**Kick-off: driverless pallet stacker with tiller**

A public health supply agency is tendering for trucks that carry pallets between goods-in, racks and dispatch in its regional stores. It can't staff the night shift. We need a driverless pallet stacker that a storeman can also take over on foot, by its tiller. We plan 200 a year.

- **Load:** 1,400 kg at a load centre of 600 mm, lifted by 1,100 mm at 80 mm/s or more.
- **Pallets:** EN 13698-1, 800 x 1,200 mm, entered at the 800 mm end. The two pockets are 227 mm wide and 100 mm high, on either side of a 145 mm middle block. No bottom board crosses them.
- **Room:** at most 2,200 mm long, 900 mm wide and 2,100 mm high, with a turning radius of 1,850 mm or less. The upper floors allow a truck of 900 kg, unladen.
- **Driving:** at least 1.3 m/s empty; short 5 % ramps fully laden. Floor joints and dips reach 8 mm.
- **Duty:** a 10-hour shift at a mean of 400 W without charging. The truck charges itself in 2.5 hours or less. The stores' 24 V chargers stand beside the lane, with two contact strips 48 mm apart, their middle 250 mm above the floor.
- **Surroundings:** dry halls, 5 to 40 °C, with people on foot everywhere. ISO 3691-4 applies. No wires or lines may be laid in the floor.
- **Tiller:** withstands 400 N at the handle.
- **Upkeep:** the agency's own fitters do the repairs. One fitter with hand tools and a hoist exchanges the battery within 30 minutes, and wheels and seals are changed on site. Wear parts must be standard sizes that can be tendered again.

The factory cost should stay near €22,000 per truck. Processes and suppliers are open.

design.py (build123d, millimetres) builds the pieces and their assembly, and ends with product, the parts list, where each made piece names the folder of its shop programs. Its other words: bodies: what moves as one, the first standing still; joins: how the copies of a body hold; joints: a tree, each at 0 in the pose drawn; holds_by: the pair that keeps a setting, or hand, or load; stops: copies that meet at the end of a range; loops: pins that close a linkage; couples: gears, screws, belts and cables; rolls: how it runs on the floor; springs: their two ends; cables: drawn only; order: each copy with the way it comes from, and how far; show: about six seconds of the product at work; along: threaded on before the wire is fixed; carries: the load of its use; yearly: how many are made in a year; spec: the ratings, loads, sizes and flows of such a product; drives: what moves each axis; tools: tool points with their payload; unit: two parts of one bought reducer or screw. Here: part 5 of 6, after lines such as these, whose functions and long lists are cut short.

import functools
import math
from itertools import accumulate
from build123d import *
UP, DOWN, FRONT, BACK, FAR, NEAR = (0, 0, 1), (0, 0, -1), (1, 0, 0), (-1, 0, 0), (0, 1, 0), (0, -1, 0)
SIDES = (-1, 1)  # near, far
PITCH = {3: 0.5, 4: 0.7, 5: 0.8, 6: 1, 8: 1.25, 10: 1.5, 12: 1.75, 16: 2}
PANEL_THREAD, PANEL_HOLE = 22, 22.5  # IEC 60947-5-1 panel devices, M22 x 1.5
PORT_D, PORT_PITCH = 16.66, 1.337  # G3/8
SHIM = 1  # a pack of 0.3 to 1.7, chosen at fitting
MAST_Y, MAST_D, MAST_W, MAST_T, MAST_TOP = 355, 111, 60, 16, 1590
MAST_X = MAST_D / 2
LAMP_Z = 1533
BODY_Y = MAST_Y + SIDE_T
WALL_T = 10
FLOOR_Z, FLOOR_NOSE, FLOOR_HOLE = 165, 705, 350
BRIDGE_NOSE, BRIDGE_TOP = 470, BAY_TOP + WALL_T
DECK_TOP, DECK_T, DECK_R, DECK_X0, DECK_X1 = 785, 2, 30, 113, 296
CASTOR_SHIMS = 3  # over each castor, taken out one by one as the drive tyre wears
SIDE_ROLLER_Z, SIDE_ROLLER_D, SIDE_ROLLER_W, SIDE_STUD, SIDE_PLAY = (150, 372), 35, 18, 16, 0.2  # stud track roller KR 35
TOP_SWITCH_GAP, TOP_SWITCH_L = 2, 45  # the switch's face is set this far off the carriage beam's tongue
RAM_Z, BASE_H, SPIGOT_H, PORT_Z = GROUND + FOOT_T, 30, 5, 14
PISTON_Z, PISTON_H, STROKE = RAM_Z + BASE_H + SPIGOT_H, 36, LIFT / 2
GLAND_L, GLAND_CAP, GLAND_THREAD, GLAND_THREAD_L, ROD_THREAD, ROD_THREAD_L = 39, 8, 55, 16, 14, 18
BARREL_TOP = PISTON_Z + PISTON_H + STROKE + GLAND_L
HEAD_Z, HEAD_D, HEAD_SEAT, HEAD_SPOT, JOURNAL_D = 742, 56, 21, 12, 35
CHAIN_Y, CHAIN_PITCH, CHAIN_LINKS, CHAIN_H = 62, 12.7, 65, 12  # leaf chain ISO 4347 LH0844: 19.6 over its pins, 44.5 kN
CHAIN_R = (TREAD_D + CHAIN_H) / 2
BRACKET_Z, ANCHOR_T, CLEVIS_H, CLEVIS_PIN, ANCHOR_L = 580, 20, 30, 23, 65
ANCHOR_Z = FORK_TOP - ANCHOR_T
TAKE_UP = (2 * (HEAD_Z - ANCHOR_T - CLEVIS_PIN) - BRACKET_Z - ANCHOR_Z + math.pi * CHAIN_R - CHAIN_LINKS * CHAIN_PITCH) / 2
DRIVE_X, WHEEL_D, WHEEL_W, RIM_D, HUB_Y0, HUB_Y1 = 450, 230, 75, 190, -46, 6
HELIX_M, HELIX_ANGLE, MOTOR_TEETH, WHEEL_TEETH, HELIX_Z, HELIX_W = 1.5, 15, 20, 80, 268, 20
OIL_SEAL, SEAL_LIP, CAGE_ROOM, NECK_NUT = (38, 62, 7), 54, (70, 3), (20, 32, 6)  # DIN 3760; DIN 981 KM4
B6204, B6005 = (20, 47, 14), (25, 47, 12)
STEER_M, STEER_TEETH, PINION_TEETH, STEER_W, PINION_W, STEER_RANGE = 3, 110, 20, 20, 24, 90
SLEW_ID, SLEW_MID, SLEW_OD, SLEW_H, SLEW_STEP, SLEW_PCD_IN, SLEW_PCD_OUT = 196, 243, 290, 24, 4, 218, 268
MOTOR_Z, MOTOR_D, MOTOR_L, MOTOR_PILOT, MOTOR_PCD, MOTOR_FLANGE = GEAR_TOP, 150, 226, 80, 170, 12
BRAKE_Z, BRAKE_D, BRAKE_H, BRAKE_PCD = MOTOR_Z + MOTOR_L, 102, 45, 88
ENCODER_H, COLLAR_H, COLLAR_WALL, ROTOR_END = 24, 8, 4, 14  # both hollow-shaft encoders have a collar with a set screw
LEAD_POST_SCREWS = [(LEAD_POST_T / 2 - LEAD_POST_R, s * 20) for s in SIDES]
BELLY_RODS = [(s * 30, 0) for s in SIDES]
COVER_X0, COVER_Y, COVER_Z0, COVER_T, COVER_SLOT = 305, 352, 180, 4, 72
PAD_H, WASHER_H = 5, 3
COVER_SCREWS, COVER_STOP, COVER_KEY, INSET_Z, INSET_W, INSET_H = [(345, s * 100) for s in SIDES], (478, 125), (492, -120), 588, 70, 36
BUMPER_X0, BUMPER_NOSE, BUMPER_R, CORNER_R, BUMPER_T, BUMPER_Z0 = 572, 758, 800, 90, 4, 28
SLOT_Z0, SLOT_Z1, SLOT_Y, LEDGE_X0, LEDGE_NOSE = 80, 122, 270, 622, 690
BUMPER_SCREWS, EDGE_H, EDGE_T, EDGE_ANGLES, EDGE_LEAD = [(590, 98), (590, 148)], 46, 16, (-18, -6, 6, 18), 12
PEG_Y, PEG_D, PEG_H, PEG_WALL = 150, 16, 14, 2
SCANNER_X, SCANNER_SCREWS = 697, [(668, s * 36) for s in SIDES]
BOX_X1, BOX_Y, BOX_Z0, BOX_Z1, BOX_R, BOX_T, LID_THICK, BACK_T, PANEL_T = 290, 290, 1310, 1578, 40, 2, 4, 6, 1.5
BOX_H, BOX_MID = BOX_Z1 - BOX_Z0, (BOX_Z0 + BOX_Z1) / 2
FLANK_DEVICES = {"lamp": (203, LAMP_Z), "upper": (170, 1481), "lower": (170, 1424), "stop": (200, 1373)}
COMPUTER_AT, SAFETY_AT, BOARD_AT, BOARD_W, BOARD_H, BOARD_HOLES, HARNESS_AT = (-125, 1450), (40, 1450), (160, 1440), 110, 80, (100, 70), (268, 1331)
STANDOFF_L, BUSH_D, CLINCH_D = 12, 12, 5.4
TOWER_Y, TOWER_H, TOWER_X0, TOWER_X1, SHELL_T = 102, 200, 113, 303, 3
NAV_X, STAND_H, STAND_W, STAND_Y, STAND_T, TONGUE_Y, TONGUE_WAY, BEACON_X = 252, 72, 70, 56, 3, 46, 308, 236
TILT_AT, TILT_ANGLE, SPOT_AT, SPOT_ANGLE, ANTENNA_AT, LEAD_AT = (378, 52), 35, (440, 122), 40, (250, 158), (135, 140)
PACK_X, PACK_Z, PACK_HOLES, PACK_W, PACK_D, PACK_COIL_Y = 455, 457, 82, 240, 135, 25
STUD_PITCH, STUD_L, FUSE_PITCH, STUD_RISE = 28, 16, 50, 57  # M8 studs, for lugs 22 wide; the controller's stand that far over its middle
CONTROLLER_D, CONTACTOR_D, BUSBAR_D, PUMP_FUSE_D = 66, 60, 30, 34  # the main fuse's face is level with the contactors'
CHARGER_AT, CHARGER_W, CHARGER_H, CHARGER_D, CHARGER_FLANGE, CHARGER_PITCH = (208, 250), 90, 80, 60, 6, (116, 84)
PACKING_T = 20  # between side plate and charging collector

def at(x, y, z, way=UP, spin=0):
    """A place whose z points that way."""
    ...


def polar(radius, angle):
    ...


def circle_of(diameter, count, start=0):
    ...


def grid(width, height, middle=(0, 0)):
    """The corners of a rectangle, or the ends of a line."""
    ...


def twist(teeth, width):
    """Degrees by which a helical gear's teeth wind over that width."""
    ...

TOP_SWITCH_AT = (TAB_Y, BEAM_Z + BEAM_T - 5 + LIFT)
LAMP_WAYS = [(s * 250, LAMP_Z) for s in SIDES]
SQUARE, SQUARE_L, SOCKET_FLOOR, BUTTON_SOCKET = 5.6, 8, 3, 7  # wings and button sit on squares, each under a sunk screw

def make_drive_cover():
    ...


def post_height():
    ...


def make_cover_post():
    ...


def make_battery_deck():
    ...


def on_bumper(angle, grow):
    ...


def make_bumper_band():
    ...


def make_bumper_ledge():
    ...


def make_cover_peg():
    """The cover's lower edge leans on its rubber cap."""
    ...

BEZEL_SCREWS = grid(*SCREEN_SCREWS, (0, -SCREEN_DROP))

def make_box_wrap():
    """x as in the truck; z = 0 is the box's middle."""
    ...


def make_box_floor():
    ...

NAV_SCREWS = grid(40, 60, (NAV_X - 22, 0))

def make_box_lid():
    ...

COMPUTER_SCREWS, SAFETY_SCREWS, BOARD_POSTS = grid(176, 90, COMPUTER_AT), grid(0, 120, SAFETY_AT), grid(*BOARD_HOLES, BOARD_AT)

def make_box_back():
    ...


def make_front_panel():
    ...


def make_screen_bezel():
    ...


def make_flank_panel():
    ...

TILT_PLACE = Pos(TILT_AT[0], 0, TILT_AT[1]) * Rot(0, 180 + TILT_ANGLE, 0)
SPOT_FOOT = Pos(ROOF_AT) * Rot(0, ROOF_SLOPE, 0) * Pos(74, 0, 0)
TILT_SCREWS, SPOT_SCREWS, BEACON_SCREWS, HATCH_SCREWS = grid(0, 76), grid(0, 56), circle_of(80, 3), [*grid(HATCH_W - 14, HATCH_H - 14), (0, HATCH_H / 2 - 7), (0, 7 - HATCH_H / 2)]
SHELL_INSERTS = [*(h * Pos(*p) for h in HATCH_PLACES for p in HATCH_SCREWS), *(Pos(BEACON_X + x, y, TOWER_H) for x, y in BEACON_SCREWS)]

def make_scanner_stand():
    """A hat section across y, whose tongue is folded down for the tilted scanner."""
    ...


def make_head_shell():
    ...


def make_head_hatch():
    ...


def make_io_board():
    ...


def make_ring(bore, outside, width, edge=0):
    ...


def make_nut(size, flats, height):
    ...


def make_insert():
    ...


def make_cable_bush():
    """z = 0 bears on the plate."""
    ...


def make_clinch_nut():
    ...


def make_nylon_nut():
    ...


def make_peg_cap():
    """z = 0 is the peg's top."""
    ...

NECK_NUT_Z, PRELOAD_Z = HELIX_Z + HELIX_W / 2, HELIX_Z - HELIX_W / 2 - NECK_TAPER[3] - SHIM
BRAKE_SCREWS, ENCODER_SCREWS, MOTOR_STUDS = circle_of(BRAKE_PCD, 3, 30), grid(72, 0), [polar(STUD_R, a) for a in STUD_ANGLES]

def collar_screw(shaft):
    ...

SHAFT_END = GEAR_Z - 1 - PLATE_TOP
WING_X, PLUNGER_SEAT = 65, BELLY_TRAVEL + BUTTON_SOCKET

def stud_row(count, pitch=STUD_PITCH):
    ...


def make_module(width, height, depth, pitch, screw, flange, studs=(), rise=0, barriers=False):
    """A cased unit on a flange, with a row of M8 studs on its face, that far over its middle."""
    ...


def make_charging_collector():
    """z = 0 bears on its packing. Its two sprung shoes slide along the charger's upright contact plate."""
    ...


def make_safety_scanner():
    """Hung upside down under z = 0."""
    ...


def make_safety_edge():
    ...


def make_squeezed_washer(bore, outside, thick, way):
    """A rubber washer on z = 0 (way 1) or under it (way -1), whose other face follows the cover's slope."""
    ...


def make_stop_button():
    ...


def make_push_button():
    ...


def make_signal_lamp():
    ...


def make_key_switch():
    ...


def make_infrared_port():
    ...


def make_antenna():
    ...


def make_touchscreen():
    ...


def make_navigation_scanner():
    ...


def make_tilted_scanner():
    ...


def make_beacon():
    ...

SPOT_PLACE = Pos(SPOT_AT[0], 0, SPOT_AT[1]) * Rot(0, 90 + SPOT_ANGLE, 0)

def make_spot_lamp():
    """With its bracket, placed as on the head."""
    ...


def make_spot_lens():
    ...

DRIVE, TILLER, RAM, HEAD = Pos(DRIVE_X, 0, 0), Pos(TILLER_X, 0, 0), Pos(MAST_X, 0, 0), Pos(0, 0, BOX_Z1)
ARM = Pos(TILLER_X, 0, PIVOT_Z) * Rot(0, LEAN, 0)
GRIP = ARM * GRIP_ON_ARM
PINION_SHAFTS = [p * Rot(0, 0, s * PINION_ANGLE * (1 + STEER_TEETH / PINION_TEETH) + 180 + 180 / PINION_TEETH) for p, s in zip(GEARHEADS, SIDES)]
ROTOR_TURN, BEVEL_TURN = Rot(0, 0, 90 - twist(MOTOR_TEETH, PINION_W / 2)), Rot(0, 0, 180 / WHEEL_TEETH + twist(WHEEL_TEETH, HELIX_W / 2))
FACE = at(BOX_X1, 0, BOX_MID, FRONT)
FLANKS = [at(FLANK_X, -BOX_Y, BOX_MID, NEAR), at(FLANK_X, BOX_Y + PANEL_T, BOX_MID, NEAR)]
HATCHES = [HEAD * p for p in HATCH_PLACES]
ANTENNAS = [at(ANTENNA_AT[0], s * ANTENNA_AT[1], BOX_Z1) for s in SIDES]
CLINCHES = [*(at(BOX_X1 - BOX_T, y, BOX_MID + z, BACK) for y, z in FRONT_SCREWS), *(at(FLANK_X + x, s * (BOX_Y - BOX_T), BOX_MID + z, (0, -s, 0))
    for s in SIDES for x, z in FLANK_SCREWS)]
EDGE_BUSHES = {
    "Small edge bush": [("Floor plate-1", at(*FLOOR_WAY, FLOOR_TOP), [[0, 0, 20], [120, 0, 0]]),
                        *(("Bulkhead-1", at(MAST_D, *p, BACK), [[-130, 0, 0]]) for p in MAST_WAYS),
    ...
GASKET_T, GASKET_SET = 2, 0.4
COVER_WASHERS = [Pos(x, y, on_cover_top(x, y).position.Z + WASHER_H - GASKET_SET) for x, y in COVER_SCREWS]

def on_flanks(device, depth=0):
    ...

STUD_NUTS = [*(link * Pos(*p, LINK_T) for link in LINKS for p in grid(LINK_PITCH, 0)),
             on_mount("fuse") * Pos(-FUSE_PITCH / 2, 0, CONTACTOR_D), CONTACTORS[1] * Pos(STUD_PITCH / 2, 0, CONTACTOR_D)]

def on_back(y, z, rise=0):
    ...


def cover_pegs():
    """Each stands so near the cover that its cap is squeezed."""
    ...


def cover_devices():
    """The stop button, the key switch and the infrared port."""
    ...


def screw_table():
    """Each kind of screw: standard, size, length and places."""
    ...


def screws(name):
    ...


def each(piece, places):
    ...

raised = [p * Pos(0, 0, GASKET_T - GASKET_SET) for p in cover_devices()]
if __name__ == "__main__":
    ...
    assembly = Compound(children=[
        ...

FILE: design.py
        at(CHARGER_AT[0], BODY_Y + PACKING_T, CHARGER_AT[1], FAR) * make_charging_collector(),  # Charging collector-1
        Pos(SCANNER_X, 0, FLOOR_Z) * make_safety_scanner(),  # Safety scanner-1
        Pos(0, 0, BUMPER_Z0) * make_bumper_band(),  # Bumper band-1
        *each(make_bumper_ledge(), [Pos(0, 0, z - BUMPER_T) for z in (SLOT_Z0, COVER_Z0)]),  # Bumper ledge
        *each(make_cover_peg(), cover_pegs()),  # Cover peg
        *each(make_peg_cap(), [p * Pos(0, 0, PEG_H) for p in cover_pegs()]),  # Peg cap
        Pos(0, 0, BUMPER_Z0) * make_safety_edge(),  # Safety edge-1
        Pos(0, 0, DECK_TOP) * make_battery_deck(),  # Battery deck-1
        Pos(0, 0, 0) * make_drive_cover(),  # Drive cover-1
        *each(make_cover_post(), [Pos(*p, BRIDGE_TOP) for p in COVER_SCREWS]),  # Cover post
        *each(make_squeezed_washer(6.4, 16, PAD_H, 1), [Pos(*p, BRIDGE_TOP + post_height()) for p in COVER_SCREWS]),  # Cover pad
        *each(make_squeezed_washer(6.2, 14, WASHER_H, -1), COVER_WASHERS),  # Cover washer
        *each(make_ring(PANEL_THREAD + 0.2, 30, GASKET_T), [p * Pos(0, 0, z) for z in (-GASKET_SET, GASKET_SET - COVER_T - GASKET_T) for p in cover_devices()]),  # Panel gasket
        *each(make_stop_button(), [*on_flanks("stop"), raised[0]]),  # Stop button
        raised[1] * make_key_switch(),  # Key switch-1
        raised[2] * make_infrared_port(),  # Infrared port-1

        Pos(0, 0, BOX_MID) * make_box_wrap(),  # Box wrap-1
        *each(make_clinch_nut(), CLINCHES),  # Panel clinch nut
        Pos(0, 0, BOX_Z0) * make_box_floor(),  # Box floor-1
        Pos(0, 0, BOX_Z1 - LID_THICK) * make_box_lid(),  # Box lid-1
        at(MAST_D, 0, 0, FRONT) * make_box_back(),  # Box back-1
        *each(make_cable_bush(), [*(at(MAST_D, *p, BACK) for p in LAMP_WAYS), *(at(LEAD_AT[0], s * LEAD_AT[1], BOX_Z1) for s in SIDES)]),  # Cable bush
        FACE * make_front_panel(),  # Front panel-1
        FACE * Pos(0, 0, PANEL_T) * make_screen_bezel(),  # Screen bezel-1
        FACE * make_touchscreen(),  # Touchscreen-1
        *each(make_flank_panel(), FLANKS),  # Flank panel
        *each(make_push_button(), on_flanks("upper")),  # Mode button
        *each(make_push_button(), on_flanks("lower")),  # Reset button
        *each(make_signal_lamp(), on_flanks("lamp") + [at(MAST_X, s * MAST_Y, LAMP_Z, (0, s, 0)) for s in SIDES]),  # Signal lamp
        *each(make_antenna(), ANTENNAS),  # Radio antenna
        *each(make_nut(PANEL_THREAD, 25, 4), [p for device in FLANK_DEVICES for p in on_flanks(device, PANEL_T + 4)]),  # Flank nut
        *each(make_nut(PANEL_THREAD, 25, 4), [p * Pos(0, 0, -LID_THICK - 4) for p in ANTENNAS]),  # Antenna nut
        *each(make_nut(PANEL_THREAD, 25, 4), [p * Pos(0, 0, GASKET_SET - COVER_T - GASKET_T - 4) for p in cover_devices()]),  # Cover nut
        on_back(*COMPUTER_AT) * make_module(160, 120, 62, (176, 90), 4, 4),  # Navigation computer-1
        on_back(*SAFETY_AT) * make_module(90, 104, 88, (0, 120), 4, 4),  # Safety controller-1
        *each(make_ring(3, 4.2, STANDOFF_L), [on_back(y, z, -BACK_T) for y, z in BOARD_POSTS]),  # Board standoff
        on_back(*BOARD_AT, STANDOFF_L - BACK_T) * make_io_board(),  # IO board-1
        HEAD * make_scanner_stand(),  # Scanner stand-1
        HEAD * Pos(NAV_X, 0, STAND_H) * make_navigation_scanner(),  # Navigation scanner-1
        HEAD * make_head_shell(),  # Head shell-1
        *each(make_insert(), [HEAD * p for p in SHELL_INSERTS]),  # Shell insert
        *each(make_head_hatch(), HATCHES),  # Head hatch
        HEAD * TILT_PLACE * make_tilted_scanner(),  # Tilted scanner-1
        HEAD * Pos(BEACON_X, 0, TOWER_H) * make_beacon(),  # Beacon-1
        HEAD * make_spot_lamp(),  # Spot lamp-1
        HEAD * SPOT_PLACE * make_spot_lens(),  # Spot lamp lens-1
        *each(make_nylon_nut(), [HEAD * SPOT_FOOT * at(*p, -SHELL_T, DOWN) for p in SPOT_SCREWS]),  # Spot lamp nut

        *screws("Upright screw, thread lock"),  # Upright screw, thread lock
        *screws("Guard screw, thread lock"),  # Guard screw, thread lock
        *screws("Guard post screw"),  # Guard post screw
        *screws("Castor screw, thread lock"),  # Castor screw, thread lock
        *screws("Bumper screw, thread lock"),  # Bumper screw, thread lock
        *screws("Bumper stop screw, thread lock"),  # Bumper stop screw, thread lock
        *screws("Edge screw, thread lock"),  # Edge screw, thread lock
        *screws("Scanner screw"),  # Scanner screw
        *screws("Collector screw, thread lock"),  # Collector screw, thread lock
        *screws("Door screw, nylon patch"),  # Door screw, nylon patch
        *screws("Mast guard screw, thread lock"),  # Mast guard screw, thread lock
        *screws("Height encoder screw"),  # Height encoder screw
        *screws("Ear screw, thread lock"),  # Ear screw, thread lock
        *screws("Bracket screw, thread lock"),  # Bracket screw, thread lock
        *screws("Tie mount screw, thread lock"),  # Tie mount screw, thread lock
        *screws("Ram foot screw"),  # Ram foot screw
        *screws("Case cover screw"),  # Case cover screw
        *screws("Oil plug"),  # Oil plug
        *screws("Wheel screw, thread lock"),  # Wheel screw, thread lock
        *screws("Cartridge screw, thread lock"),  # Cartridge screw, thread lock
        *screws("Case bolt"),  # Case bolt
        *screws("Tray bolt, thread lock"),  # Tray bolt, thread lock
        *screws("Inner ring screw, thread lock"),  # Inner ring screw, thread lock
        *screws("Outer ring screw"),  # Outer ring screw
        *screws("Motor screw, thread lock"),  # Motor screw, thread lock
        *screws("Brake screw"),  # Brake screw
        *screws("Encoder screw, thread lock"),  # Encoder screw, thread lock
        *screws("Lead post screw, thread lock"),  # Lead post screw, thread lock
        *screws("Lead clamp screw, thread lock"),  # Lead clamp screw, thread lock
        *screws("Gearhead screw"),  # Gearhead screw
        *screws("Pinion screw, thread lock"),  # Pinion screw, thread lock
        *screws("Housing screw"),  # Housing screw
        *screws("Angle sensor screw, thread lock"),  # Angle sensor screw, thread lock
        *screws("Grip screw"),  # Grip screw
        *screws("Spine screw"),  # Spine screw
        *screws("Wing screw, nylon patch"),  # Wing screw, nylon patch
        *screws("Belly screw, nylon patch"),  # Belly screw, nylon patch
        *screws("Tiller switch screw"),  # Tiller switch screw
        *screws("Tiller head screw"),  # Tiller head screw
        *screws("Throttle screw"),  # Throttle screw
        *screws("Pack bolt, thread lock"),  # Pack bolt, thread lock
        *screws("Plate bolt, thread lock"),  # Plate bolt, thread lock
        *screws("Module screw, thread lock"),  # Module screw, thread lock
        *screws("Horn screw, thread lock"),  # Horn screw, thread lock
        *screws("Battery screw, thread lock"),  # Battery screw, thread lock
        *screws("Isolator screw, thread lock"),  # Isolator screw, thread lock
        *screws("Deck screw, thread lock"),  # Deck screw, thread lock
        *screws("Cover post screw"),  # Cover post screw
        *screws("Cover screw, nylon patch"),  # Cover screw, nylon patch
        *screws("Box bolt, thread lock"),  # Box bolt, thread lock
        *screws("Front panel screw"),  # Front panel screw
        *screws("Flank panel screw"),  # Flank panel screw
        *screws("Bezel screw"),  # Bezel screw
        *screws("Unit screw"),  # Unit screw
        *screws("Board screw"),  # Board screw
        *screws("Stand screw, thread lock"),  # Stand screw, thread lock
        *screws("Navigation screw, thread lock"),  # Navigation screw, thread lock
        *screws("Shell screw"),  # Shell screw
        *screws("Hatch screw"),  # Hatch screw
        *screws("Beacon screw"),  # Beacon screw
        *screws("Spot lamp screw"),  # Spot lamp screw
        *screws("Tilted scanner screw"),  # Tilted scanner screw
    ])


# ---------------------------------------------------------------- product

def made(name, material, finish, **more):
    return {name: {"folder": name.lower().replace(" ", "_"), "material": material, "finish": finish, **more}}


def family(material, finish, *names):
    return {k: v for name in names for k, v in made(name, material, finish).items()}


def bought(what, finish, grams=None, material="steel", **more):
    return {"bought": what, "finish": finish, "material": material, **({"grams": grams} if grams else {}), **more}


def thread(size, start, way, length, male=False, pitch=None):
    return {"male": male, "d": size, "pitch": pitch or PITCH[size], "from": list(start), "to": list(Vector(start) + Vector(way) * length)}


def copies(name, *numbers):
    return [f"{name}-{k}" for k in (numbers if len(numbers) > 1 else range(1, numbers[0] + 1))]


def all_screws(*names):
    return [c for name in names for c in copies(name, len(screw_table()[name][3]))]


def put(names, way=None, travel=None, **more):
    step = {"put": [names] if isinstance(names, str) else names, **more}
    return {**step, "from": [round(v, 5) for v in way], "travel": travel} if way else step


def fasten(name, *numbers, path=None, clear=0):
    """The steps that drive in the screws of one kind."""
    _, _, length, places = screw_table()[name]
    ways = {}
    for k, place in enumerate(places, 1):
        if not numbers or k in numbers:
            ways.setdefault(tuple(round(v, 5) + 0 for v in place.z_axis.direction), []).append(f"{name}-{k}")
    return [put(group, path=path) if path else put(group, way, clear or length + 2) for way, group in ways.items()]


def pair(name, travel, first=1):
    """Two copies, from the near and the far side."""
    return [put(f"{name}-{first + k}", (0, s, 0), travel) for k, s in enumerate(SIDES)]


def group(name, *steps):
    return {"group": name, "steps": list(steps)}


def hinge(name, on, place, axis, span=None, moves=None, **more):
    return {"name": name, "type": "hinge", "on": on, "moves": moves or name, "at": list(place), "axis": list(axis),
            **({"range": span} if span else {}), **more}


def cable(d, finish, *way, body="frame", radius=None):
    """A cable through corners, bent at three diameters or at that radius; a name between them changes the body that holds it."""
    corners, owners = [], []
    for item in way:
        if isinstance(item, str):
            body = item
        else:
            corners.append(Vector(item))
            owners.append(body)
    runs = [(b - a).normalized() for a, b in zip(corners, corners[1:])]
    through = [(owners[0], corners[0], runs[0])]
    for owner, corner, before, after in zip(owners[1:], corners[1:], runs, runs[1:]):
        reach = (radius or 3.2 * d) * math.tan(math.radians(before.get_angle(after)) / 2)
        through += [(owner, corner - before * reach, before), (owner, corner + after * reach, after)] if reach > 0.5 else [(owner, corner, after)]
    through.append((owners[-1], corners[-1], runs[-1]))
    return {"d": d, "finish": finish, "through": [[o, [round(v, 1) for v in p], [round(v, 3) for v in w]] for o, p, w in through]}

def chain(y):
    """A leaf chain LH0844 of 65 pitches, from the bracket's anchor over its pulley to the carriage's."""
    x, z, up = MAST_X, HEAD_Z, ANCHOR_T + TAKE_UP + CLEVIS_PIN
    return {"d": CHAIN_H, "finish": "blackened steel",
            "through": [["frame", [x + CHAIN_R, y, BRACKET_Z + up], UP], ["ram", [x + CHAIN_R, y, z], UP], ["ram", [x, y, z + CHAIN_R], BACK],
                        ["ram", [x - CHAIN_R, y, z], DOWN], ["carriage", [x - CHAIN_R, y, ANCHOR_Z + up], DOWN]]}


def inside(place, *point):
    return tuple((place * Pos(*point)).position)


BLACK, ORANGE, ZINC, STEEL, DARK = "#1c1d20 paint", "#ff7a28 paint", "zinc steel", "steel", "#222226 plastic"
S355, S235, DC01, C45, CASE_STEEL, FREE = "structural steel S355", "mild steel S235", "steel DC01", "steel C45", "case-hardening steel 16MnCr5", "free-cutting steel 11SMnPb30"
RED, LEAD, GREY = "red rubber", "black rubber", "grey rubber"
STEM = [thread(PANEL_THREAD, (0, 0, 0), DOWN, 16, True, 1.5)]
PANEL_NUT = bought("panel nut M22x1.5", ZINC, 5, threads=[thread(PANEL_THREAD, (0, 0, 0), UP, 4, pitch=1.5)])
CASTOR = "sprung swivel castor 115x55, polyurethane, 500 kg, with swing arm and two springs of 25 N/mm, 82 free"
MAST_ROLLER, SIDE_ROLLER = "mast roller bearing 35x77.7x23, 48 kN", "stud track roller bearing KR 35, 14 kN"
POWER_PACK = ("hydraulic power pack 24 V 2.2 kW, 2 ml gear pump, 20 MPa, 5 l tank, with check, relief and seat valves "
              "and a pressure-compensated proportional lowering valve, 0.5 to 6 l/min")
BEVEL_SET, SLEWING = "spiral bevel reducer set 6:1, module 3, 7 and 42 teeth", "four-point slewing ring bearing 196x290x28, sealed"
MOTOR, BRAKE = "AC traction motor 24 V 1.5 kW, 6 N m at 2400 rpm, 3000 rpm, with shaft seal", "spring-applied brake 24 V 16 N m"
GEARMOTOR, STEER_ENCODER = "servo gearmotor 24 V 250 W 3000 rpm with encoder and planetary gearbox 50:1, 32 N m", "absolute multi-turn safety encoder, PL d, CANopen Safety, with bearing flange"
ENCODER, ANGLE_SENSOR = "hollow-shaft safety encoder, PL d, 14 mm, 1024 lines, with two separate outputs", "hollow-shaft steering sensor unit, 25 mm, 24 V, with 1 N m of friction"
GAS_SPRING, THROTTLE_UNIT, SPOT = "gas spring 8/18, 150 N, stroke 90", "Hall throttle sensor 24 V with centring spring and end stops", "blue spot lamp 24 V 10 W with bracket"
BELLY_UNIT = "plunger switch on two guide rods, with return springs and two contacts, 24 V"
SHAFT_TAP = [thread(6, (0, 0, SHAFT_END), UP, 15)]

pieces = {
    **family(S355, BLACK, "Bulkhead", "Upright", "Tie beam", "Floor plate", "Drive plate", "Leg bar", "Leg strip", "Ram foot", "Ram bracket",
             "Heel plate", "Fork", "Outer fork bar", "Inner fork bar", "Carriage beam", "Nose rib",
             "Anchor bar", "Roller stub", "Tiller column", "Yoke base", "Yoke cheek", "Arm hub", "Ram base"),
    **made("Crossmember", S355, BLACK, threads=[thread(12, (*TOP_SWITCH_AT, 0), UP, WALL_T, pitch=1)]),
    **family(S235, BLACK, "Upright cap", "Cable duct", "Side plate", "Service plate", "Battery shelf", "Battery tab", "Bay wall", "Battery wall",
             "Tiller bridge", "Slot filler", "Deck rail", "Guard shelf", "Side guard", "Sensor plate",
             "Tiller arm", "Tiller spine", "Stop lug", "Bumper band", "Bumper ledge", "Bumper nut plate", "Cover peg", "Fork conduit", "Chain lug",
             "Collector packing"),
    **made("Roller ear", S355, ZINC), **made("Link bar", "copper", "tin"),
    **family(DC01, BLACK, "Battery deck", "Service door", "Front panel", "Flank panel"),
    **family(DC01, ORANGE, "Box wrap", "Box floor", "Box lid", "Box back", "Head hatch"),
    **family(DC01, ZINC, "Castor shim", "Scanner stand"),
    **family(FREE, ZINC, "Guard post", "Roller tube", "Pinion washer", "Cover post", "Column housing", "Stop sleeve"),
    **family(C45, ZINC, "Roller axle", "Crosshead", "Chain pulley", "Wheel hub", "Wheel washer", "Case cover", "Hinge pin", "Lower strut pin",
             "Upper strut pin"),
    **family(C45, STEEL, "Pinion cartridge", "Steering gear"),
    **family("stainless steel 304", STEEL, "Cartridge shim", "Ear shim"),
    **family(CASE_STEEL, STEEL, "Helical wheel", "Motor pinion", "Steering pinion"),
    **family("acetal (POM)", DARK, "Lead clamp", "Strut sleeve"),
    **made("Mast guard", "PC", "clear"),
    **family("aluminium 6061-T6", "aluminium", "Gear tray", "Controller plate", "Lead post"),
    **family("aluminium 5052-H32", "#8e8e90 paint", "Rating plate", "Screen bezel"),
    **family("PA6-GF30", DARK, "Tiller head back", "Tiller head front"),
    **family("ABS", "#ff7a28 plastic", "Throttle wing", "Head shell", "Drive cover"),
    **made("Belly button", "ABS", "#6428a8 plastic"), **made("Gear case", "cast iron", "dark grey paint"),
    **made("Wheel shaft", "alloy steel 42CrMo4", STEEL), **made("IO board", "FR4", "green plastic"),
    **made("Ram barrel", S355, BLACK, threads=[thread(GLAND_THREAD, (0, 0, BARREL_TOP - RAM_Z - BASE_H), DOWN, GLAND_THREAD_L, pitch=1.5)]),
    **made("Ram gland", "cast iron", "blackened steel", threads=[thread(GLAND_THREAD, (0, 0, -4), DOWN, GLAND_THREAD_L - 4, True, 1.5)]),
    **made("Piston", "cast iron", STEEL, threads=[thread(ROD_THREAD, (0, 0, PISTON_H), DOWN, ROD_THREAD_L, pitch=1.5)]),
    **made("Ram rod", C45, "chrome", threads=[thread(ROD_THREAD, (0, 0, -4), DOWN, ROD_THREAD_L - 4, True, 1.5)]),
    **{name: {"bought": f"{standard} {'' if standard == 'TAPPING' else 'M'}{size}x{length}",
              **({"finish": "blackened steel"} if name.endswith(("panel screw", "Deck screw, thread lock", "Cover screw, nylon patch",
                                                                     "Mast guard screw, thread lock", "Door screw, nylon patch")) else {})}
       for name, (standard, size, length, _) in screw_table().items()},
    **{f"{name} bearing {ring}": bought(f"sealed ball bearing {number}-2RS", STEEL) for name, number in (("Roller", 6204), ("Column", 6005))
       for ring in ("inner", "outer")},
    **{f"{name} bearing {ring}": bought(f"taper roller bearing {number}", STEEL) for ring in ("cone", "cup")
       for name, number in (("Wheel", 30208), ("Cover", 30206), ("Lower pinion", 32005), ("Upper pinion", 30204))},
    **{f"{name} shim": bought(f"shim rings {size}, a pack of {SHIM} chosen at fitting", STEEL)
       for name, size in (("Pinion", "DIN 988 20x28"), ("Wheel bearing", "DIN 988 50x62"), ("Backlash", "70x80"))},
    "Roller shim": bought("shim DIN 988 20x28x1.2", STEEL),
    "Mast guard washer": bought("shoulder washer M6, sleeve 10x4, flange 18x1.6", "blackened steel"),
    **{f"{name} edge bush": bought(f"snap-in cable bush for a hole of {size}", DARK, material="PA6") for name,
       size in (("Small", "26"), ("Large", "44"), ("Bay", "130x70"), ("Battery", "84x44"))},
    "Energy chain bracket": bought("end bracket with strain relief for an energy chain 10x20, R 38", DARK, material="PA6"),
    "Tie mount": bought("screw-on cable tie mount", DARK, material="PA6"),
    "Battery washer": bought("hardened heavy washer 8.4x28x5", ZINC), "Stud nut": {"bought": "ISO4032 M8"},
    "Plug washer": bought("sealing washer DIN 7603 10x14x1", "copper", material="copper"),
    "Peg cap": bought("round end cap 16", "black rubber", material="rubber EPDM"),
    "Ram breather": bought("sintered breather M5", "bronze", material="bronze", threads=[thread(5, (0, 0, 0), DOWN, 4.5, True)]),
    "Gear breather": bought("gearbox breather M8 on a riser, with baffle", "brass", material="brass", threads=[thread(8, (0, 0, 0), DOWN, 8, True)]),
    "Pinion nut, thread lock": bought("slotted lock nut DIN 981 KM4, M20x1", STEEL, threads=[thread(NECK_NUT[0], (0, 0, 0), UP, NECK_NUT[2], pitch=1)]),
    "Panel clinch nut": {"bought": "CLINCH M4"},
    "Tiller raised switch": bought("flat two-channel inductive safety switch 24 V, 3 mm range", DARK, 8, "PBT"),
    "Tiller lowered switch": bought("upright two-channel inductive safety switch 24 V, 3 mm range", DARK, 12, "PBT"),
    "Control fuse": bought("fuse 15 A in its holder", DARK, 25, "PBT"), "Steering fuse": bought("fuse 40 A in its holder", DARK, 25, "PBT"),
    "Cable bush": bought("push-in cable bush 12x8", DARK, material="PA6"), "Duct bush": bought("open end bush for box section 40x20x2", DARK,
        material="HDPE"),
    **{name: bought(f"circlip DIN 471 {size}", "blackened steel", material="spring steel", flexible=True)
       for name, size in (("Axle circlip", 20), ("Stub circlip", 35), ("Pulley circlip", 35), ("Motor pinion circlip", 14), ("Column circlip", 25))},
    **{name: bought(f"parallel key DIN 6885 {size}", STEEL) for name,
       size in (("Crown key", "12x8x50"), ("Hub key", "10x8x40"), ("Helical wheel key", "6x6x18"), ("Rotor key", "5x5x18"),
                ("Steering pinion key", "6x6x18"))},
    "Strut clip": {"bought": "DIN6799 8"}, "Hinge clip": {"bought": "DIN6799 12"}, "Axle set screw": {"bought": "ISO4026 M6x20"},
    "Collar set screw, thread lock": {"bought": "ISO4026 M3x4"}, "Crosshead screw, thread lock": {"bought": "ISO4026 M8x12"},
    "Anchor nut": {"bought": "ISO4032 M12"}, "Anchor lock nut": {"bought": "ISO4035 M12"}, "Board standoff": {"bought": "STANDOFF M3x12"},
    "Shell insert": {"bought": "INSERT M3x3"}, "Spot lamp nut": {"bought": "ISO10511 M4"},
    "Case dowel": {"bought": "ISO2338 8x70"}, "Steering stop pin": bought("slotted spring pin ISO 8752 10x40", "blackened steel",
        material="spring steel"), "Cover O-ring": {"bought": "ORING 133x3", "material": "rubber NBR"},
    "Flank nut": PANEL_NUT, "Antenna nut": PANEL_NUT, "Cover nut": PANEL_NUT,
    "Load roller": bought("load roller 80x93, cast polyurethane 92 Shore A on steel, 750 kg, for 6204 bearings", "#8a3a22 plastic", 1050),
    "Castor plate": bought(CASTOR, ZINC, 950), "Castor fork": bought(CASTOR, ZINC, 1250), "Castor arm": bought(CASTOR, ZINC, 420),
    "Castor spring": bought(CASTOR, "blackened steel", 80, "spring steel"), "Castor wheel": bought(CASTOR, "#8a3a22 plastic", 1500),
    "Side roller stud": bought(SIDE_ROLLER, STEEL, 100, threads=[thread(SIDE_STUD, (0, 0, -15.5), DOWN, 17, True, 1.5)]),
    "Side roller": bought(SIDE_ROLLER, STEEL, 75), "Side roller nut, thread lock": {"bought": "ISO4035 M16x1.5"},
    "Mast roller inner": bought(MAST_ROLLER, STEEL, 180), "Mast roller": bought(MAST_ROLLER, STEEL, 480),
    "Fork tip sensor": bought("photoelectric range sensor M18, 24 V", "nickel", 50, threads=[thread(18, (0, 0, 0), UP, 50, True, 1)]),
    "Pallet sensor": bought("photoelectric pallet sensor M18, 24 V", "nickel", 35, threads=[thread(18, (0, 0, 0), UP, 32, True, 1)]),
    "Top limit switch": bought("inductive limit switch M12, flush, range 4 mm, PNP, 24 V", "nickel", 25,
                               threads=[thread(12, (0, 0, 0), UP, TOP_SWITCH_L, True, 1)]),
    "Sensor lock nut": bought("lock nut M18x1", "nickel", threads=[thread(18, (0, 0, 0), UP, 4, pitch=1)]),
    "Switch lock nut": bought("lock nut M12x1", "nickel", threads=[thread(12, (0, 0, 0), UP, 4, pitch=1)]),
    "Height encoder": bought("draw-wire absolute encoder 1250 mm, CANopen", "blue plastic", 450, "aluminium",
                             threads=[thread(6, (x, y, 0), UP, 13) for x, y in grid(50, 0)]),
    "Rod wiper": bought("rod wiper 35x43x5", "blue rubber", 3, "rubber NBR"),
    "Piston seal": bought("piston seal 50x40x7, polyurethane 93 Shore A, 400 bar", "blue rubber", 6, "TPU"),
    "Rod bush": bought("wrapped plain bush 35x39x20, PTFE lined", "bronze", 36, "bronze"),
    "Piston wear ring": bought("guide strip 9.7x1.5, bronze-filled PTFE, cut for a 50 bore", "#8a5a2a plastic", 6, "PTFE", flexible=True),
    "Pulley bush": bought("wrapped plain bush 35x39x30, PTFE lined", "bronze", 54, "bronze"),
    "Hinge bush": bought("wrapped plain bush 16x18x20", "bronze", 8, "bronze"),
    "Chain anchor": bought("leaf chain anchor bolt M12x65 for LH0844", ZINC, 130, threads=[thread(12, (0, 0, 0), DOWN, ANCHOR_L, True)]),
    "Hose burst valve": bought("hose burst valve G3/8 with bonded seal", ZINC, 150, threads=[thread(PORT_D, (0, 0, 0), DOWN, 10, True, PORT_PITCH)]),
    "Pack valve block": bought(POWER_PACK, "aluminium", 3500, "aluminium",
                               threads=[thread(10, (x, PACK_D / 2, 0), NEAR, 20) for x, _ in grid(PACK_HOLES, 0)]),
    "Pack tank": bought(POWER_PACK, "white plastic", 6000, "HDPE"), "Pack motor": bought(POWER_PACK, "black paint", 9000),
    "Wheel shaft seal": bought("radial shaft seal DIN 3760 38x62x7", "black rubber", 20, "rubber NBR"),
    "Crown wheel": bought(BEVEL_SET, STEEL, 1950),
    "Bevel pinion": bought(BEVEL_SET, STEEL, 390, threads=[thread(NECK_NUT[0], (0, 0, NECK_NUT_Z - 1), UP, NECK_NUT[2] + 1.5, True, 1)]),
    "Drive tyre": bought("press-on tyre 230x75x190, polyurethane on a steel band", "#8a3a22 plastic", 2300),
    "Slewing ring inner": bought(SLEWING, STEEL, 2900),
    "Slewing ring outer": bought(SLEWING, STEEL, 3600, threads=[thread(8, (*p, SLEW_H), DOWN, SLEW_H) for p in circle_of(SLEW_PCD_OUT, 8, 22.5)]),
    "Traction motor": bought(MOTOR, "aluminium", 14000, threads=[thread(5, (*p, MOTOR_L), DOWN, 13) for p in BRAKE_SCREWS + LEAD_POST_SCREWS]),
    "Traction rotor": bought(MOTOR, STEEL, 5000),
    "Brake magnet": bought(BRAKE, ZINC, 1700, threads=[thread(3, (*p, BRAKE_H), DOWN, 8) for p in ENCODER_SCREWS]),
    "Brake disc": bought(BRAKE, "dark grey", 150),
    "Traction encoder": bought(ENCODER, DARK, 130, "aluminium"),
    "Traction encoder hub": bought(ENCODER, STEEL, 50, threads=[thread(3, collar_screw(ROTOR_END).position, BACK, COLLAR_WALL)]),
    "Steering encoder": bought(STEER_ENCODER, "aluminium", 800, "aluminium"),
    "Steering encoder shaft": bought(STEER_ENCODER, STEEL, 190, threads=SHAFT_TAP),
    "Steering motor": bought(GEARMOTOR, "black paint", 4200), "Steering motor shaft": bought(GEARMOTOR, STEEL, 190, threads=SHAFT_TAP),
    "Tiller angle sensor": bought(ANGLE_SENSOR, DARK, 110, "aluminium"),
    "Tiller angle sensor hub": bought(ANGLE_SENSOR, STEEL, 80, threads=[thread(3, collar_screw(B6005[0]).position, BACK, COLLAR_WALL)]),
    "Gas spring tube": bought(GAS_SPRING, "black paint", 100), "Gas spring rod": bought(GAS_SPRING, "blackened steel", 60),
    "Throttle sensor": bought(THROTTLE_UNIT, DARK, 40, "PA6"),
    "Throttle shaft": bought(THROTTLE_UNIT, STEEL, 60, threads=[thread(3, (0, 0, s * (WING_X + SQUARE_L)), (0, 0, -s), 7) for s in SIDES]),
    "Belly switch": bought(BELLY_UNIT, DARK, 30, "PA6"),
    "Belly plunger": bought(BELLY_UNIT, ZINC, 32, threads=[thread(3, (*p, PLUNGER_SEAT + SQUARE_L), DOWN, 7) for p in BELLY_RODS]),
    "Tiller keypad": bought("self-adhesive keypad, lift, lower and horn, 24 V", "grey plastic", 12, "PC"),
    "Battery": bought("lithium iron phosphate battery 24 V 220 Ah with protection board, thermistor, charge relay, 350 A plug and lifting eyes",
                      "dark grey paint", 97000),
    "Traction controller": bought("AC traction controller 24 V 250 A, CANopen, with proportional valve driver", DARK, 1700, "aluminium"),
    "Steering drive": bought("servo drive 24 V 30 A, CANopen", "blue paint", 450, "aluminium"),
    "Main contactor": bought("contactor 24 V 250 A with mirror contact", DARK, 500, "PBT",
                             threads=[thread(8, (x, 0, CONTACTOR_D), UP, STUD_L, True) for x in stud_row(2)]),
    "Main fuse": bought("fuse 250 A in its holder", "white plastic", 200, "PBT",
                        threads=[thread(8, (x, 0, CONTACTOR_D), UP, STUD_L, True) for x in stud_row(2, FUSE_PITCH)]),
    "Battery isolator": bought("battery isolator switch 24 V 250 A, lockable", "#d0202c plastic", 300, "PA6"),
    "Pump fuse": bought("fuse 160 A in its holder", "white plastic", 150, "PBT"),
    "Negative busbar": bought("insulated busbar 250 A with five M8 studs", DARK, 250, "PBT"),
    "Converter": bought("isolated DC converter 24 V to 24 V 200 W", "aluminium", 450, "aluminium"),
    "Horn": bought("disc horn 24 V", "black paint", 250),
    "Terminal block": bought("plug-in distribution block, 30 keyed sockets with blade fuses", "grey plastic", 200, "PA6"),
    "Charging collector": bought("sprung charging collector for side mounting, two poles, 100 A", "grey plastic", 1200, "PA6"),
    "Safety scanner": bought("safety laser scanner 24 V, 275 degrees, with switched fields", DARK, 670, "aluminium",
                             threads=[thread(5, (x - SCANNER_X, y, 0), DOWN, 13) for x, y in SCANNER_SCREWS]),
    "Safety edge": bought("safety contact edge 46x16 on its rail", "#2c2d30 rubber", 900, "aluminium",
                          threads=[thread(5, inside(Pos(0, 0, -BUMPER_Z0) * on_bumper(a, 0), 0, 0, 0), (*polar(1, a), 0), 11) for a in EDGE_ANGLES]),
    "Cover pad": bought("rubber washer 6.4x16x5", "black rubber", 1, "rubber EPDM"), "Cover washer": bought("rubber washer 6.2x14x3", "black rubber",
        None, "rubber EPDM"),
    "Panel gasket": bought("panel gasket 22x30x2", "black rubber", 1, "rubber EPDM"),
    "Stop button": bought("emergency stop button, 22 mm, two contacts, 24 V", "#d0202c plastic", 60, "PA6", threads=STEM),
    "Key switch": bought("key switch, 22 mm, 24 V", DARK, 50, "PA6", threads=STEM),
    "Infrared port": bought("infrared data port, 22 mm mount, 24 V, side entry", DARK, 40, "PC", threads=STEM),
    "Mode button": bought("push button, 22 mm, two contacts, 24 V", "#b8b8bc plastic", 35, "PA6", threads=STEM),
    "Reset button": bought("lit push button, 22 mm, 24 V", "#3c5c9c plastic", 35, "PA6", threads=STEM),
    "Signal lamp": bought("dome LED lamp, 22 mm, 24 V 1 W", "#e6e6ea plastic", 30, "PC", threads=STEM),
    "Radio antenna": bought("wireless LAN antenna, 22 mm mount", DARK, 90, "ASA", threads=STEM),
    "Touchscreen": bought("7 inch touchscreen 24 V 8 W", "white plastic", 650, "ABS", threads=[thread(4, (*p, 0), DOWN, 9) for p in BEZEL_SCREWS]),
    "Navigation computer": bought("industrial computer with radio and Ethernet switch, 24 V 35 W", "aluminium", 1500, "aluminium"),
    "Safety controller": bought("two-channel safety controller with speed, direction and position monitor, 24 V 6 W", "yellow plastic", 450, "PC"),
    "Navigation scanner": bought("navigation laser scanner 24 V 10 W", DARK, 800, "aluminium",
                                 threads=[thread(5, (x - NAV_X, y, 0), UP, 10) for x, y in NAV_SCREWS]),
    "Tilted scanner": bought("obstacle laser scanner 24 V 4 W", DARK, 250, "aluminium"),
    "Beacon": bought("LED beacon 24 V 5 W", "#e0283c plastic", 150, "PC"),
    "Spot lamp": bought(SPOT, "black paint", 380, "aluminium"), "Spot lamp lens": bought(SPOT, "#1e78ff plastic", 15, "PC"),
}

bodies = {
    "frame": [],
    "carriage": ["Heel plate-1", "Anchor bar-1", "Carriage beam-1", "Pallet sensor-1", *copies("Sensor lock nut", 3), "Chain lug-1",
                 "Energy chain bracket-2", *copies("Bracket screw, thread lock", 3, 4), *copies("Small edge bush", 6, 7),
                 *(c for name in ("Fork", "Outer fork bar", "Inner fork bar", "Sensor plate", "Fork tip sensor", "Fork conduit", "Tie mount")
                   for c in copies(name, 2)),
                 *(c for name in ("Roller stub", "Mast roller inner", "Stub circlip", "Roller ear", "Ear shim", "Side roller stud",
                                  "Side roller nut, thread lock", "Nose rib") for c in copies(name, 4)),
                 *all_screws("Ear screw, thread lock", "Tie mount screw, thread lock"),
                 *(c for name in ("Chain anchor", "Anchor nut", "Anchor lock nut") for c in copies(name, 3, 4))],
    "ram": ["Ram rod-1", "Piston-1", "Piston seal-1", "Piston wear ring-1", "Crosshead-1", "Crosshead screw, thread lock-1",
            *copies("Pulley circlip", 2)],
    **{f"pulley {k}": [f"Chain pulley-{k}", f"Pulley bush-{k}"] for k in (1, 2)},
    **{f"mast roller {k}": [f"Mast roller-{k}"] for k in (1, 2, 3, 4)},
    **{f"side roller {k}": [f"Side roller-{k}"] for k in (1, 2, 3, 4)},
    **{f"load roller {k}": [f"Load roller-{k}", *copies("Roller bearing outer", 2 * k - 1, 2 * k)] for k in (1, 2)},
    **{f"castor {k}": [f"Castor fork-{k}", *copies("Castor spring", 2 * k - 1, 2 * k)] for k in (1, 2)},
    **{f"castor arm {k}": [f"Castor arm-{k}"] for k in (1, 2)},
    **{f"castor wheel {k}": [f"Castor wheel-{k}"] for k in (1, 2)},
    "drive unit": ["Gear case-1", "Case cover-1", "Cover O-ring-1", "Wheel shaft seal-1", "Wheel bearing cup-1", "Cover bearing cup-1", "Gear tray-1",
                   "Steering gear-1", "Steering stop pin-1", "Backlash shim-1", "Wheel bearing shim-1", *copies("Plug washer", 3),
                   "Pinion cartridge-1", *copies("Cartridge shim", 2), "Lower pinion bearing cup-1", "Upper pinion bearing cup-1",
                   "Gear breather-1", "Slewing ring inner-1", "Lead post-1", "Lead clamp-1", *copies("Lead clamp screw, thread lock", 2),
                   "Traction motor-1", "Brake magnet-1", "Traction encoder-1", *copies("Case dowel", 2),
                   *all_screws("Case cover screw", "Oil plug", "Cartridge screw, thread lock", "Case bolt", "Tray bolt, thread lock",
                               "Inner ring screw, thread lock", "Motor screw, thread lock", "Brake screw", "Encoder screw, thread lock",
                               "Lead post screw, thread lock")],
    "drive wheel": ["Wheel shaft-1", "Wheel bearing cone-1", "Cover bearing cone-1", "Crown wheel-1", "Crown key-1", "Wheel hub-1", "Hub key-1",
                    "Drive tyre-1", "Wheel washer-1", "Wheel screw, thread lock-1"],
    "bevel shaft": ["Bevel pinion-1", "Helical wheel-1", "Helical wheel key-1", "Pinion nut, thread lock-1", "Pinion shim-1",
                    "Lower pinion bearing cone-1", "Upper pinion bearing cone-1"],
    "rotor": ["Traction rotor-1", "Motor pinion-1", "Motor pinion circlip-1", "Brake disc-1", "Traction encoder hub-1",
              "Collar set screw, thread lock-1", *copies("Rotor key", 2)],
    **{f"{unit} pinion": [f"Steering {unit} shaft-1",
                          *(f"{name}-{k}" for name in ("Steering pinion", "Steering pinion key", "Pinion washer", "Pinion screw, thread lock"))]
       for k, unit in ((1, "encoder"), (2, "motor"))},
    "column": ["Tiller column-1", "Column circlip-1", "Stop lug-1", "Tiller raised switch-1", "Tiller lowered switch-1",
               *all_screws("Tiller switch screw"),
               "Tiller angle sensor hub-1", "Collar set screw, thread lock-2", "Yoke base-1", "Hinge pin-1", "Lower strut pin-1",
               *(c for name in ("Column bearing inner", "Yoke cheek", "Hinge clip", "Strut clip", "Stop sleeve") for c in copies(name, 2))],
    "tiller": ["Tiller arm-1", "Tiller spine-1", "Arm hub-1", "Upper strut pin-1", "Tiller head back-1", "Tiller head front-1", "Throttle sensor-1",
               "Belly switch-1", "Tiller keypad-1",
               *copies("Hinge bush", 2), *copies("Strut sleeve", 2), *copies("Strut clip", 3, 4),
               *all_screws("Grip screw", "Spine screw", "Tiller head screw", "Throttle screw")],
    "spring tube": ["Gas spring tube-1"], "spring rod": ["Gas spring rod-1"],
    "throttle": ["Throttle shaft-1", *copies("Throttle wing", 2), *all_screws("Wing screw, nylon patch")],
    "belly button": ["Belly plunger-1", "Belly button-1", *all_screws("Belly screw, nylon patch")],
}

# The joins marked "weld" are MAG fillet welds; the ram's and the nose ribs' are full-depth butt welds, and those of screen box, conduits and tiller arm are TIG.
SIDE_PLATES = ["Side plate-1", "Service plate-1"]
welds = [*(("Bulkhead-1", c) for c in ("Floor plate-1", "Tie beam-1", "Battery shelf-1", "Ram foot-1", "Ram bracket-1", *copies("Upright", 2),
                                       *SIDE_PLATES, *copies("Leg bar", 4), *copies("Deck rail", 2))),
         *((tab, c) for tab in copies("Battery tab", 2) for c in ("Battery shelf-1", "Side plate-1")),
         *((plate, c) for k, plate in enumerate(SIDE_PLATES, 1) for c in (f"Upright-{k}", "Floor plate-1", "Tie beam-1", "Battery shelf-1",
                                                                          "Battery wall-1", f"Guard shelf-{k}", f"Bumper nut plate-{k}")),
         *((f"Bay wall-{k}", c) for k in (1, 2) for c in ("Floor plate-1", "Drive plate-1", "Battery wall-1", "Tiller bridge-1")),
         *((f"Upright-{k}", "Crossmember-1") for k in (1, 2)),
         *((f"Deck rail-{k}", "Battery wall-1") for k in (1, 2)),
         *((f"Leg strip-{k + n}", f"Leg bar-{2 * k - m}") for k in (1, 2) for n in (0, 2) for m in (0, 1)),
         ("Upright-2", "Cable duct-1"), ("Battery wall-1", "Slot filler-1"), ("Battery wall-1", "Drive plate-1"),
         ("Battery wall-1", "Battery shelf-1"), ("Battery shelf-1", "Drive plate-1"), ("Ram foot-1", "Leg bar-2"), ("Ram foot-1", "Leg bar-3"),
         *((f"{bar} fork bar-{k}", c) for k in (1, 2) for bar in ("Outer", "Inner") for c in ("Heel plate-1", "Carriage beam-1", f"Fork-{k}")),
         *(p for k in (1, 2) for p in ((f"Fork-{k}", "Heel plate-1"), (f"Fork-{k}", f"Sensor plate-{k}"), ("Anchor bar-1", f"Inner fork bar-{k}"),
                                       (f"Yoke cheek-{k}", "Yoke base-1"), (f"Bumper ledge-{k}", "Bumper band-1"))),
         *((f"Roller stub-{k}", f"Outer fork bar-{(k + 1) // 2}") for k in (1, 2, 3, 4)),
         *((f"Nose rib-{k}", c) for k, bar in enumerate(("Outer", "Inner", "Inner", "Outer"), 1)
           for c in (f"Fork-{(k + 1) // 2}", f"{bar} fork bar-{(k + 1) // 2}")),
         *((f"Fork conduit-{k}", f"Fork-{k}") for k in (1, 2)), ("Chain lug-1", "Inner fork bar-1"),
         *((c, "Heel plate-1") for c in ("Anchor bar-1", "Carriage beam-1")),
         ("Ram base-1", "Ram barrel-1"), ("Tiller column-1", "Yoke base-1"), ("Arm hub-1", "Tiller arm-1"), ("Tiller spine-1", "Tiller arm-1"),
         ("Stop lug-1", "Yoke base-1"), *((c, "Bumper ledge-2") for c in copies("Cover peg", 2)),
         *(("Box wrap-1", f"Box {c}-1") for c in ("floor", "lid", "back"))]
presses = [*((f"Roller bearing outer-{k}", f"Load roller-{(k + 1) // 2}") for k in (1, 2, 3, 4)),
           *((c, "Box back-1") for c in copies("Board standoff", 4)),
           *((f"Cable bush-{k}", "Box back-1" if k < 3 else "Box lid-1") for k in (1, 2, 3, 4)),
           *((c, "Cable duct-1") for c in copies("Duct bush", 2)), *((c, "Head shell-1") for c in copies("Shell insert", len(SHELL_INSERTS))),
           *(p for k in (1, 2) for p in ((f"Pulley bush-{k}", f"Chain pulley-{k}"), (f"Case dowel-{k}", "Gear case-1"),
                                         (f"Column bearing outer-{k}", "Column housing-1"),
                                         (f"Hinge bush-{k}", "Arm hub-1"), (f"Peg cap-{k}", f"Cover peg-{k}"),
                                         (f"Steering stop pin-{k + 1}", "Drive plate-1"))),
           *((f"{name}-{k}", plate) for name, kind in EDGE_BUSHES.items() for k, (plate, _, _) in enumerate(kind, 1)),
           ("Small edge bush-5", "Box back-1"), *((f"Small edge bush-{5 + k}", f"Inner fork bar-{k}") for k in (1, 2)),
           *((c, "Box wrap-1") for c in copies("Panel clinch nut", len(CLINCHES))),
           ("Rod wiper-1", "Ram gland-1"), ("Rod bush-1", "Ram gland-1"), ("Wheel shaft seal-1", "Gear case-1"),
           *((f"{end} pinion bearing {ring}-1", seat) for end in ("Lower", "Upper")
             for ring, seat in (("cone", "Bevel pinion-1"), ("cup", "Pinion cartridge-1"))),
           ("Crown wheel-1", "Wheel shaft-1"), ("Wheel bearing cone-1", "Wheel shaft-1"),
           ("Cover bearing cone-1", "Wheel shaft-1"), ("Drive tyre-1", "Wheel hub-1"), ("Steering stop pin-1", "Steering gear-1"),
           ("Column bearing inner-2", "Tiller column-1")]

OUT = [(0, s, 0) for s in SIDES]
GRIP_Y, GRIP_OUT = tuple(GRIP.y_axis.direction), tuple(GRIP.z_axis.direction)
GRIP_IN, ARM_FRONT = tuple(-v for v in GRIP_OUT), tuple(ARM.x_axis.direction)


def anchor_steps(a, b, path):
    """Each anchor goes in with its lock nut on; the nut under the plate sets the chain's length."""
    return [step for k in (a, b) for step in (group(f"anchor {k}", put(f"Chain anchor-{k}"), put(f"Anchor lock nut-{k}", DOWN, 50)),
                                              put(f"@anchor {k}", path=path), put(f"Anchor nut-{k}", DOWN, 24))]


def outward(place, way=1):
    return tuple(place.z_axis.direction * way)


# Chains, hose and cables are laid, and the tank is filled, before deck, panels and cover close
order = [
    # The chassis is welded, bored for the steering, and painted as one.
    put("Bulkhead-1"), put(["Tie beam-1", "Floor plate-1", "Battery shelf-1"], FRONT, 50), put("Drive plate-1", FRONT, 50),
    put(copies("Battery tab", 2), UP, 20), *pair("Bay wall", 160),
    put("Battery wall-1", UP, 500), put("Tiller bridge-1", UP, 100), put("Slot filler-1", UP, 20),
    put(copies("Deck rail", 2), UP, 60), put("Ram foot-1", BACK, 100), put("Ram bracket-1", BACK, 100),
    *(step for k in (1, 2) for step in (group(f"leg {k}", put(f"Leg bar-{2 * k - 1}"), put([f"Leg strip-{k}", f"Leg strip-{k + 2}"], FAR, 20),
                                              put(f"Leg bar-{2 * k}", FAR, 20)), put(f"@leg {k}", BACK, 120))),
    *pair("Upright", 80), put("Crossmember-1", FRONT, 20), put("Cable duct-1", FRONT, 30),
    *(put(plate, way, 20) for plate, way in zip(SIDE_PLATES, OUT)), *pair("Guard shelf", 20),
    put(copies("Bumper nut plate", 2), FRONT, 60), *(put(f"{name}-{k}", path=path) for name, kind in EDGE_BUSHES.items() for k,
                                                     (_, _, path) in enumerate(kind, 1)),
    *pair("Side guard", 60),
    *(step for k, s in enumerate(SIDES) for step in fasten("Guard screw, thread lock", 2 * k + 1, 2 * k + 2, path=[[0, -40 * s, 0], [500, 0, 0]])),
    *pair("Guard post", 40), *fasten("Guard post screw"),
    put("Rating plate-1", NEAR, 10), put("Duct bush-1", DOWN, 10), put("Duct bush-2", UP, 10), put(copies("Steering stop pin", 2, 3), UP, 45),
    # Passive wheels
    *(step for k in (1, 2) for step in (
        group(f"load roller {k}", put(f"Load roller-{k}"), put(f"Roller tube-{k}", FAR, 70),
              *(put([f"Roller bearing inner-{2 * k - 1 + n}", f"Roller bearing outer-{2 * k - 1 + n}"], OUT[n], 20) for n in (0, 1)),
              *pair("Roller shim", 10, 2 * k - 1)),
        put(f"@load roller {k}", UP, 90), put(f"Roller axle-{k}", OUT[k - 1], 140), *pair("Axle circlip", 8, 2 * k - 1),
        put(copies("Axle set screw", 2 * k - 1, 2 * k), UP, 30),
        *(put(f"Castor shim-{n}", DOWN, 150) for n in range(CASTOR_SHIMS * k, CASTOR_SHIMS * (k - 1), -1)),
        put([*(f"Castor {name}-{k}" for name in ("plate", "fork", "arm", "wheel")), *copies("Castor spring", 2 * k - 1, 2 * k)], DOWN, 150))),
    *fasten("Castor screw, thread lock"), put("Collector packing-1", FAR, 30), put("Charging collector-1", FAR, 70),
    *fasten("Collector screw, thread lock"),
    put(["Height encoder-1", "Energy chain bracket-1"], BACK, 130), *fasten("Height encoder screw"), *fasten("Bracket screw, thread lock", 1, 2),
    put("Lead clamp-2", FRONT, 380), *fasten("Lead clamp screw, thread lock", 3, 4),
    # Side bays
    put("Horn-1", FRONT, 380), *fasten("Horn screw, thread lock"), put(["Pack valve block-1", "Pack tank-1", "Pack motor-1"], UP, 640),
    *fasten("Pack bolt, thread lock"),
    group("controller plate", put("Controller plate-1"),
          put(["Traction controller-1", "Steering drive-1", *copies("Main contactor", 2), "Negative busbar-1", "Converter-1", "Terminal block-1",
               "Main fuse-1", "Pump fuse-1", "Control fuse-1", "Steering fuse-1"], FAR, 20), *fasten("Module screw, thread lock"),
          put(copies("Link bar", 2), FAR, 20), put(copies("Stud nut", len(STUD_NUTS)), FAR, 18)),
    put("@controller plate", UP, 640), *fasten("Plate bolt, thread lock"), put("Battery isolator-1", FAR, 60), *fasten("Isolator screw, thread lock"),
    # Tiller
    group("column housing", put("Column housing-1"), put(["Column bearing inner-1", "Column bearing outer-1"], DOWN, 20),
          put(["Column bearing inner-2", "Column bearing outer-2"], UP, 30)),
    put("@column housing", UP, 100), *fasten("Housing screw"), put(copies("Cover post", 2), UP, 20), *fasten("Cover post screw"),
    group("tiller", put("Yoke base-1"), put("Tiller column-1", DOWN, 20), put(copies("Yoke cheek", 2), UP, 20), put("Stop lug-1", FRONT, 90),
          put("Tiller raised switch-1", UP, 110), *fasten("Tiller switch screw", 1, 2),
          group("arm", put("Tiller arm-1"), put("Arm hub-1", FAR, 70), put("Tiller spine-1", GRIP_Y, 50), *pair("Hinge bush", 25),
                put(["Gas spring tube-1", "Gas spring rod-1"], ARM_FRONT, 70), put(copies("Strut sleeve", 2), ARM_FRONT, 50),
                put("Upper strut pin-1", FAR, 75), put(copies("Strut clip", 3, 4), BACK, 15), put("Tiller head back-1", BACK, 70),
                *fasten("Tiller head screw"), put("Tiller keypad-1", GRIP_IN, 15),
                group("head front", put("Tiller head front-1"), put(["Throttle sensor-1", "Throttle shaft-1"], GRIP_IN, 30),
                      *fasten("Throttle screw"), put(["Belly switch-1", "Belly plunger-1"], GRIP_IN, 20)),
                put("@head front", GRIP_OUT, 60), *fasten("Grip screw"), *fasten("Spine screw"), *pair("Throttle wing", 25),
                *fasten("Wing screw, nylon patch", clear=36), put("Belly button-1", GRIP_Y, 20), *fasten("Belly screw, nylon patch", clear=30)),
          put("@arm", UP, 120), put("Hinge pin-1", FAR, 100), put(copies("Hinge clip", 2), BACK, 20), put(copies("Stop sleeve", 2), FRONT, 60),
          put("Lower strut pin-1", FAR, 100), put(copies("Strut clip", 2), BACK, 15),
          put("Tiller lowered switch-1", FRONT, 40), *fasten("Tiller switch screw", 3, 4)),
    put("@tiller", UP, 130), put("Column circlip-1", DOWN, 38), put(["Tiller angle sensor-1", "Tiller angle sensor hub-1"], DOWN, 38),
    *fasten("Angle sensor screw, thread lock"),
    put("Collar set screw, thread lock-2", FRONT, 6),
    # The drive unit is built on a bench and raised into the chassis. Case, tray, gear and motor meet on flange sealant;
    # case and tray are one room, filled with gear oil up to the level plug.
    # The backlash shim places the crown wheel, the cartridge's shims the pinion; the shims in the cover and on the pinion set the preloads.
    group("drive unit", put("Gear case-1"), put("Backlash shim-1", FAR, 100),
          group("wheel shaft", put("Wheel shaft-1"), put("Crown key-1", FRONT, 12), put("Crown wheel-1", NEAR, 155),
                put(["Wheel bearing cone-1", "Wheel bearing cup-1"], NEAR, 95), put(["Cover bearing cone-1", "Cover bearing cup-1"], FAR, 25)),
          put("@wheel shaft", FAR, 170),
          group("case cover", put("Case cover-1"), put("Cover O-ring-1", NEAR, 10), put("Wheel bearing shim-1", NEAR, 25)),
          put("@case cover", FAR, 25), *fasten("Case cover screw"),
          group("bevel shaft", put("Bevel pinion-1"), put(["Lower pinion bearing cone-1", "Lower pinion bearing cup-1"], UP, 105),
                put("Pinion cartridge-1", UP, 105), put("Pinion shim-1", UP, 45),
                put(["Upper pinion bearing cone-1", "Upper pinion bearing cup-1"], UP, 45)),
          put(copies("Cartridge shim", 2), UP, 10), put("@bevel shaft", UP, 90), *fasten("Cartridge screw, thread lock"),
          # The wheel screw is tightened to 210 N m.
          put("Wheel shaft seal-1", NEAR, 70), put("Hub key-1", FRONT, 12), group("wheel", put("Wheel hub-1"), put("Drive tyre-1", NEAR, 90)),
          put("@wheel", NEAR, 90), put("Wheel washer-1", NEAR, 15), *fasten("Wheel screw, thread lock"),
          put(copies("Case dowel", 2), UP, 20), put("Gear tray-1", UP, 65),
          put("Helical wheel key-1", path=[list(BEVEL_TURN.x_axis.direction * 6), [0, 0, 30]]),
          put("Helical wheel-1", UP, 35), put("Pinion nut, thread lock-1", UP, 10),
          put("Plug washer-1", FAR, 12), put(copies("Plug washer", 2, 3), NEAR, 12), *fasten("Oil plug"),
          put("Steering gear-1", UP, 20), *fasten("Case bolt"),
          *fasten("Tray bolt, thread lock"), put("Steering stop pin-1", UP, 25), put("Gear breather-1", UP, 12),
          put(["Slewing ring inner-1", "Slewing ring outer-1"], UP, 30), *fasten("Inner ring screw, thread lock"),
          group("motor", put(["Traction motor-1", "Traction rotor-1"]), put(copies("Rotor key", 2), ROTOR_TURN.x_axis.direction, 10),
                put("Motor pinion-1", DOWN, 32), put("Motor pinion circlip-1", DOWN, 8),
                put(["Brake magnet-1", "Brake disc-1"], UP, 82), *fasten("Brake screw"),
                put(["Traction encoder-1", "Traction encoder hub-1"], UP, 38), *fasten("Encoder screw, thread lock"),
                put("Collar set screw, thread lock-1", FRONT, 6)),
          put("@motor", UP, 85, lead=360 * PINION_W / twist(MOTOR_TEETH, PINION_W), at=[DRIVE_X, 0, HELIX_Z]), *fasten("Motor screw, thread lock"),
          put("Lead post-1", UP, 90), *fasten("Lead post screw, thread lock"), put("Lead clamp-1", BACK, 20),
          *fasten("Lead clamp screw, thread lock", 1, 2)),
    put("@drive unit", DOWN, 600), *fasten("Outer ring screw", path=[[0, 0, 300], [400, 0, 0]]),
    *(step for k, unit in ((1, "encoder"), (2, "motor")) for step in (
        group(f"steering {unit}", put([f"Steering {unit}-1", f"Steering {unit} shaft-1"]),
              put(f"Steering pinion key-{k}", PINION_SHAFTS[k - 1].x_axis.direction, 10), put(f"Steering pinion-{k}", DOWN, 28),
              put(f"Pinion washer-{k}", DOWN, 5), *fasten("Pinion screw, thread lock", k)), put(f"@steering {unit}", UP, 550))),
    *fasten("Gearhead screw", path=[[0, 0, 550]]),
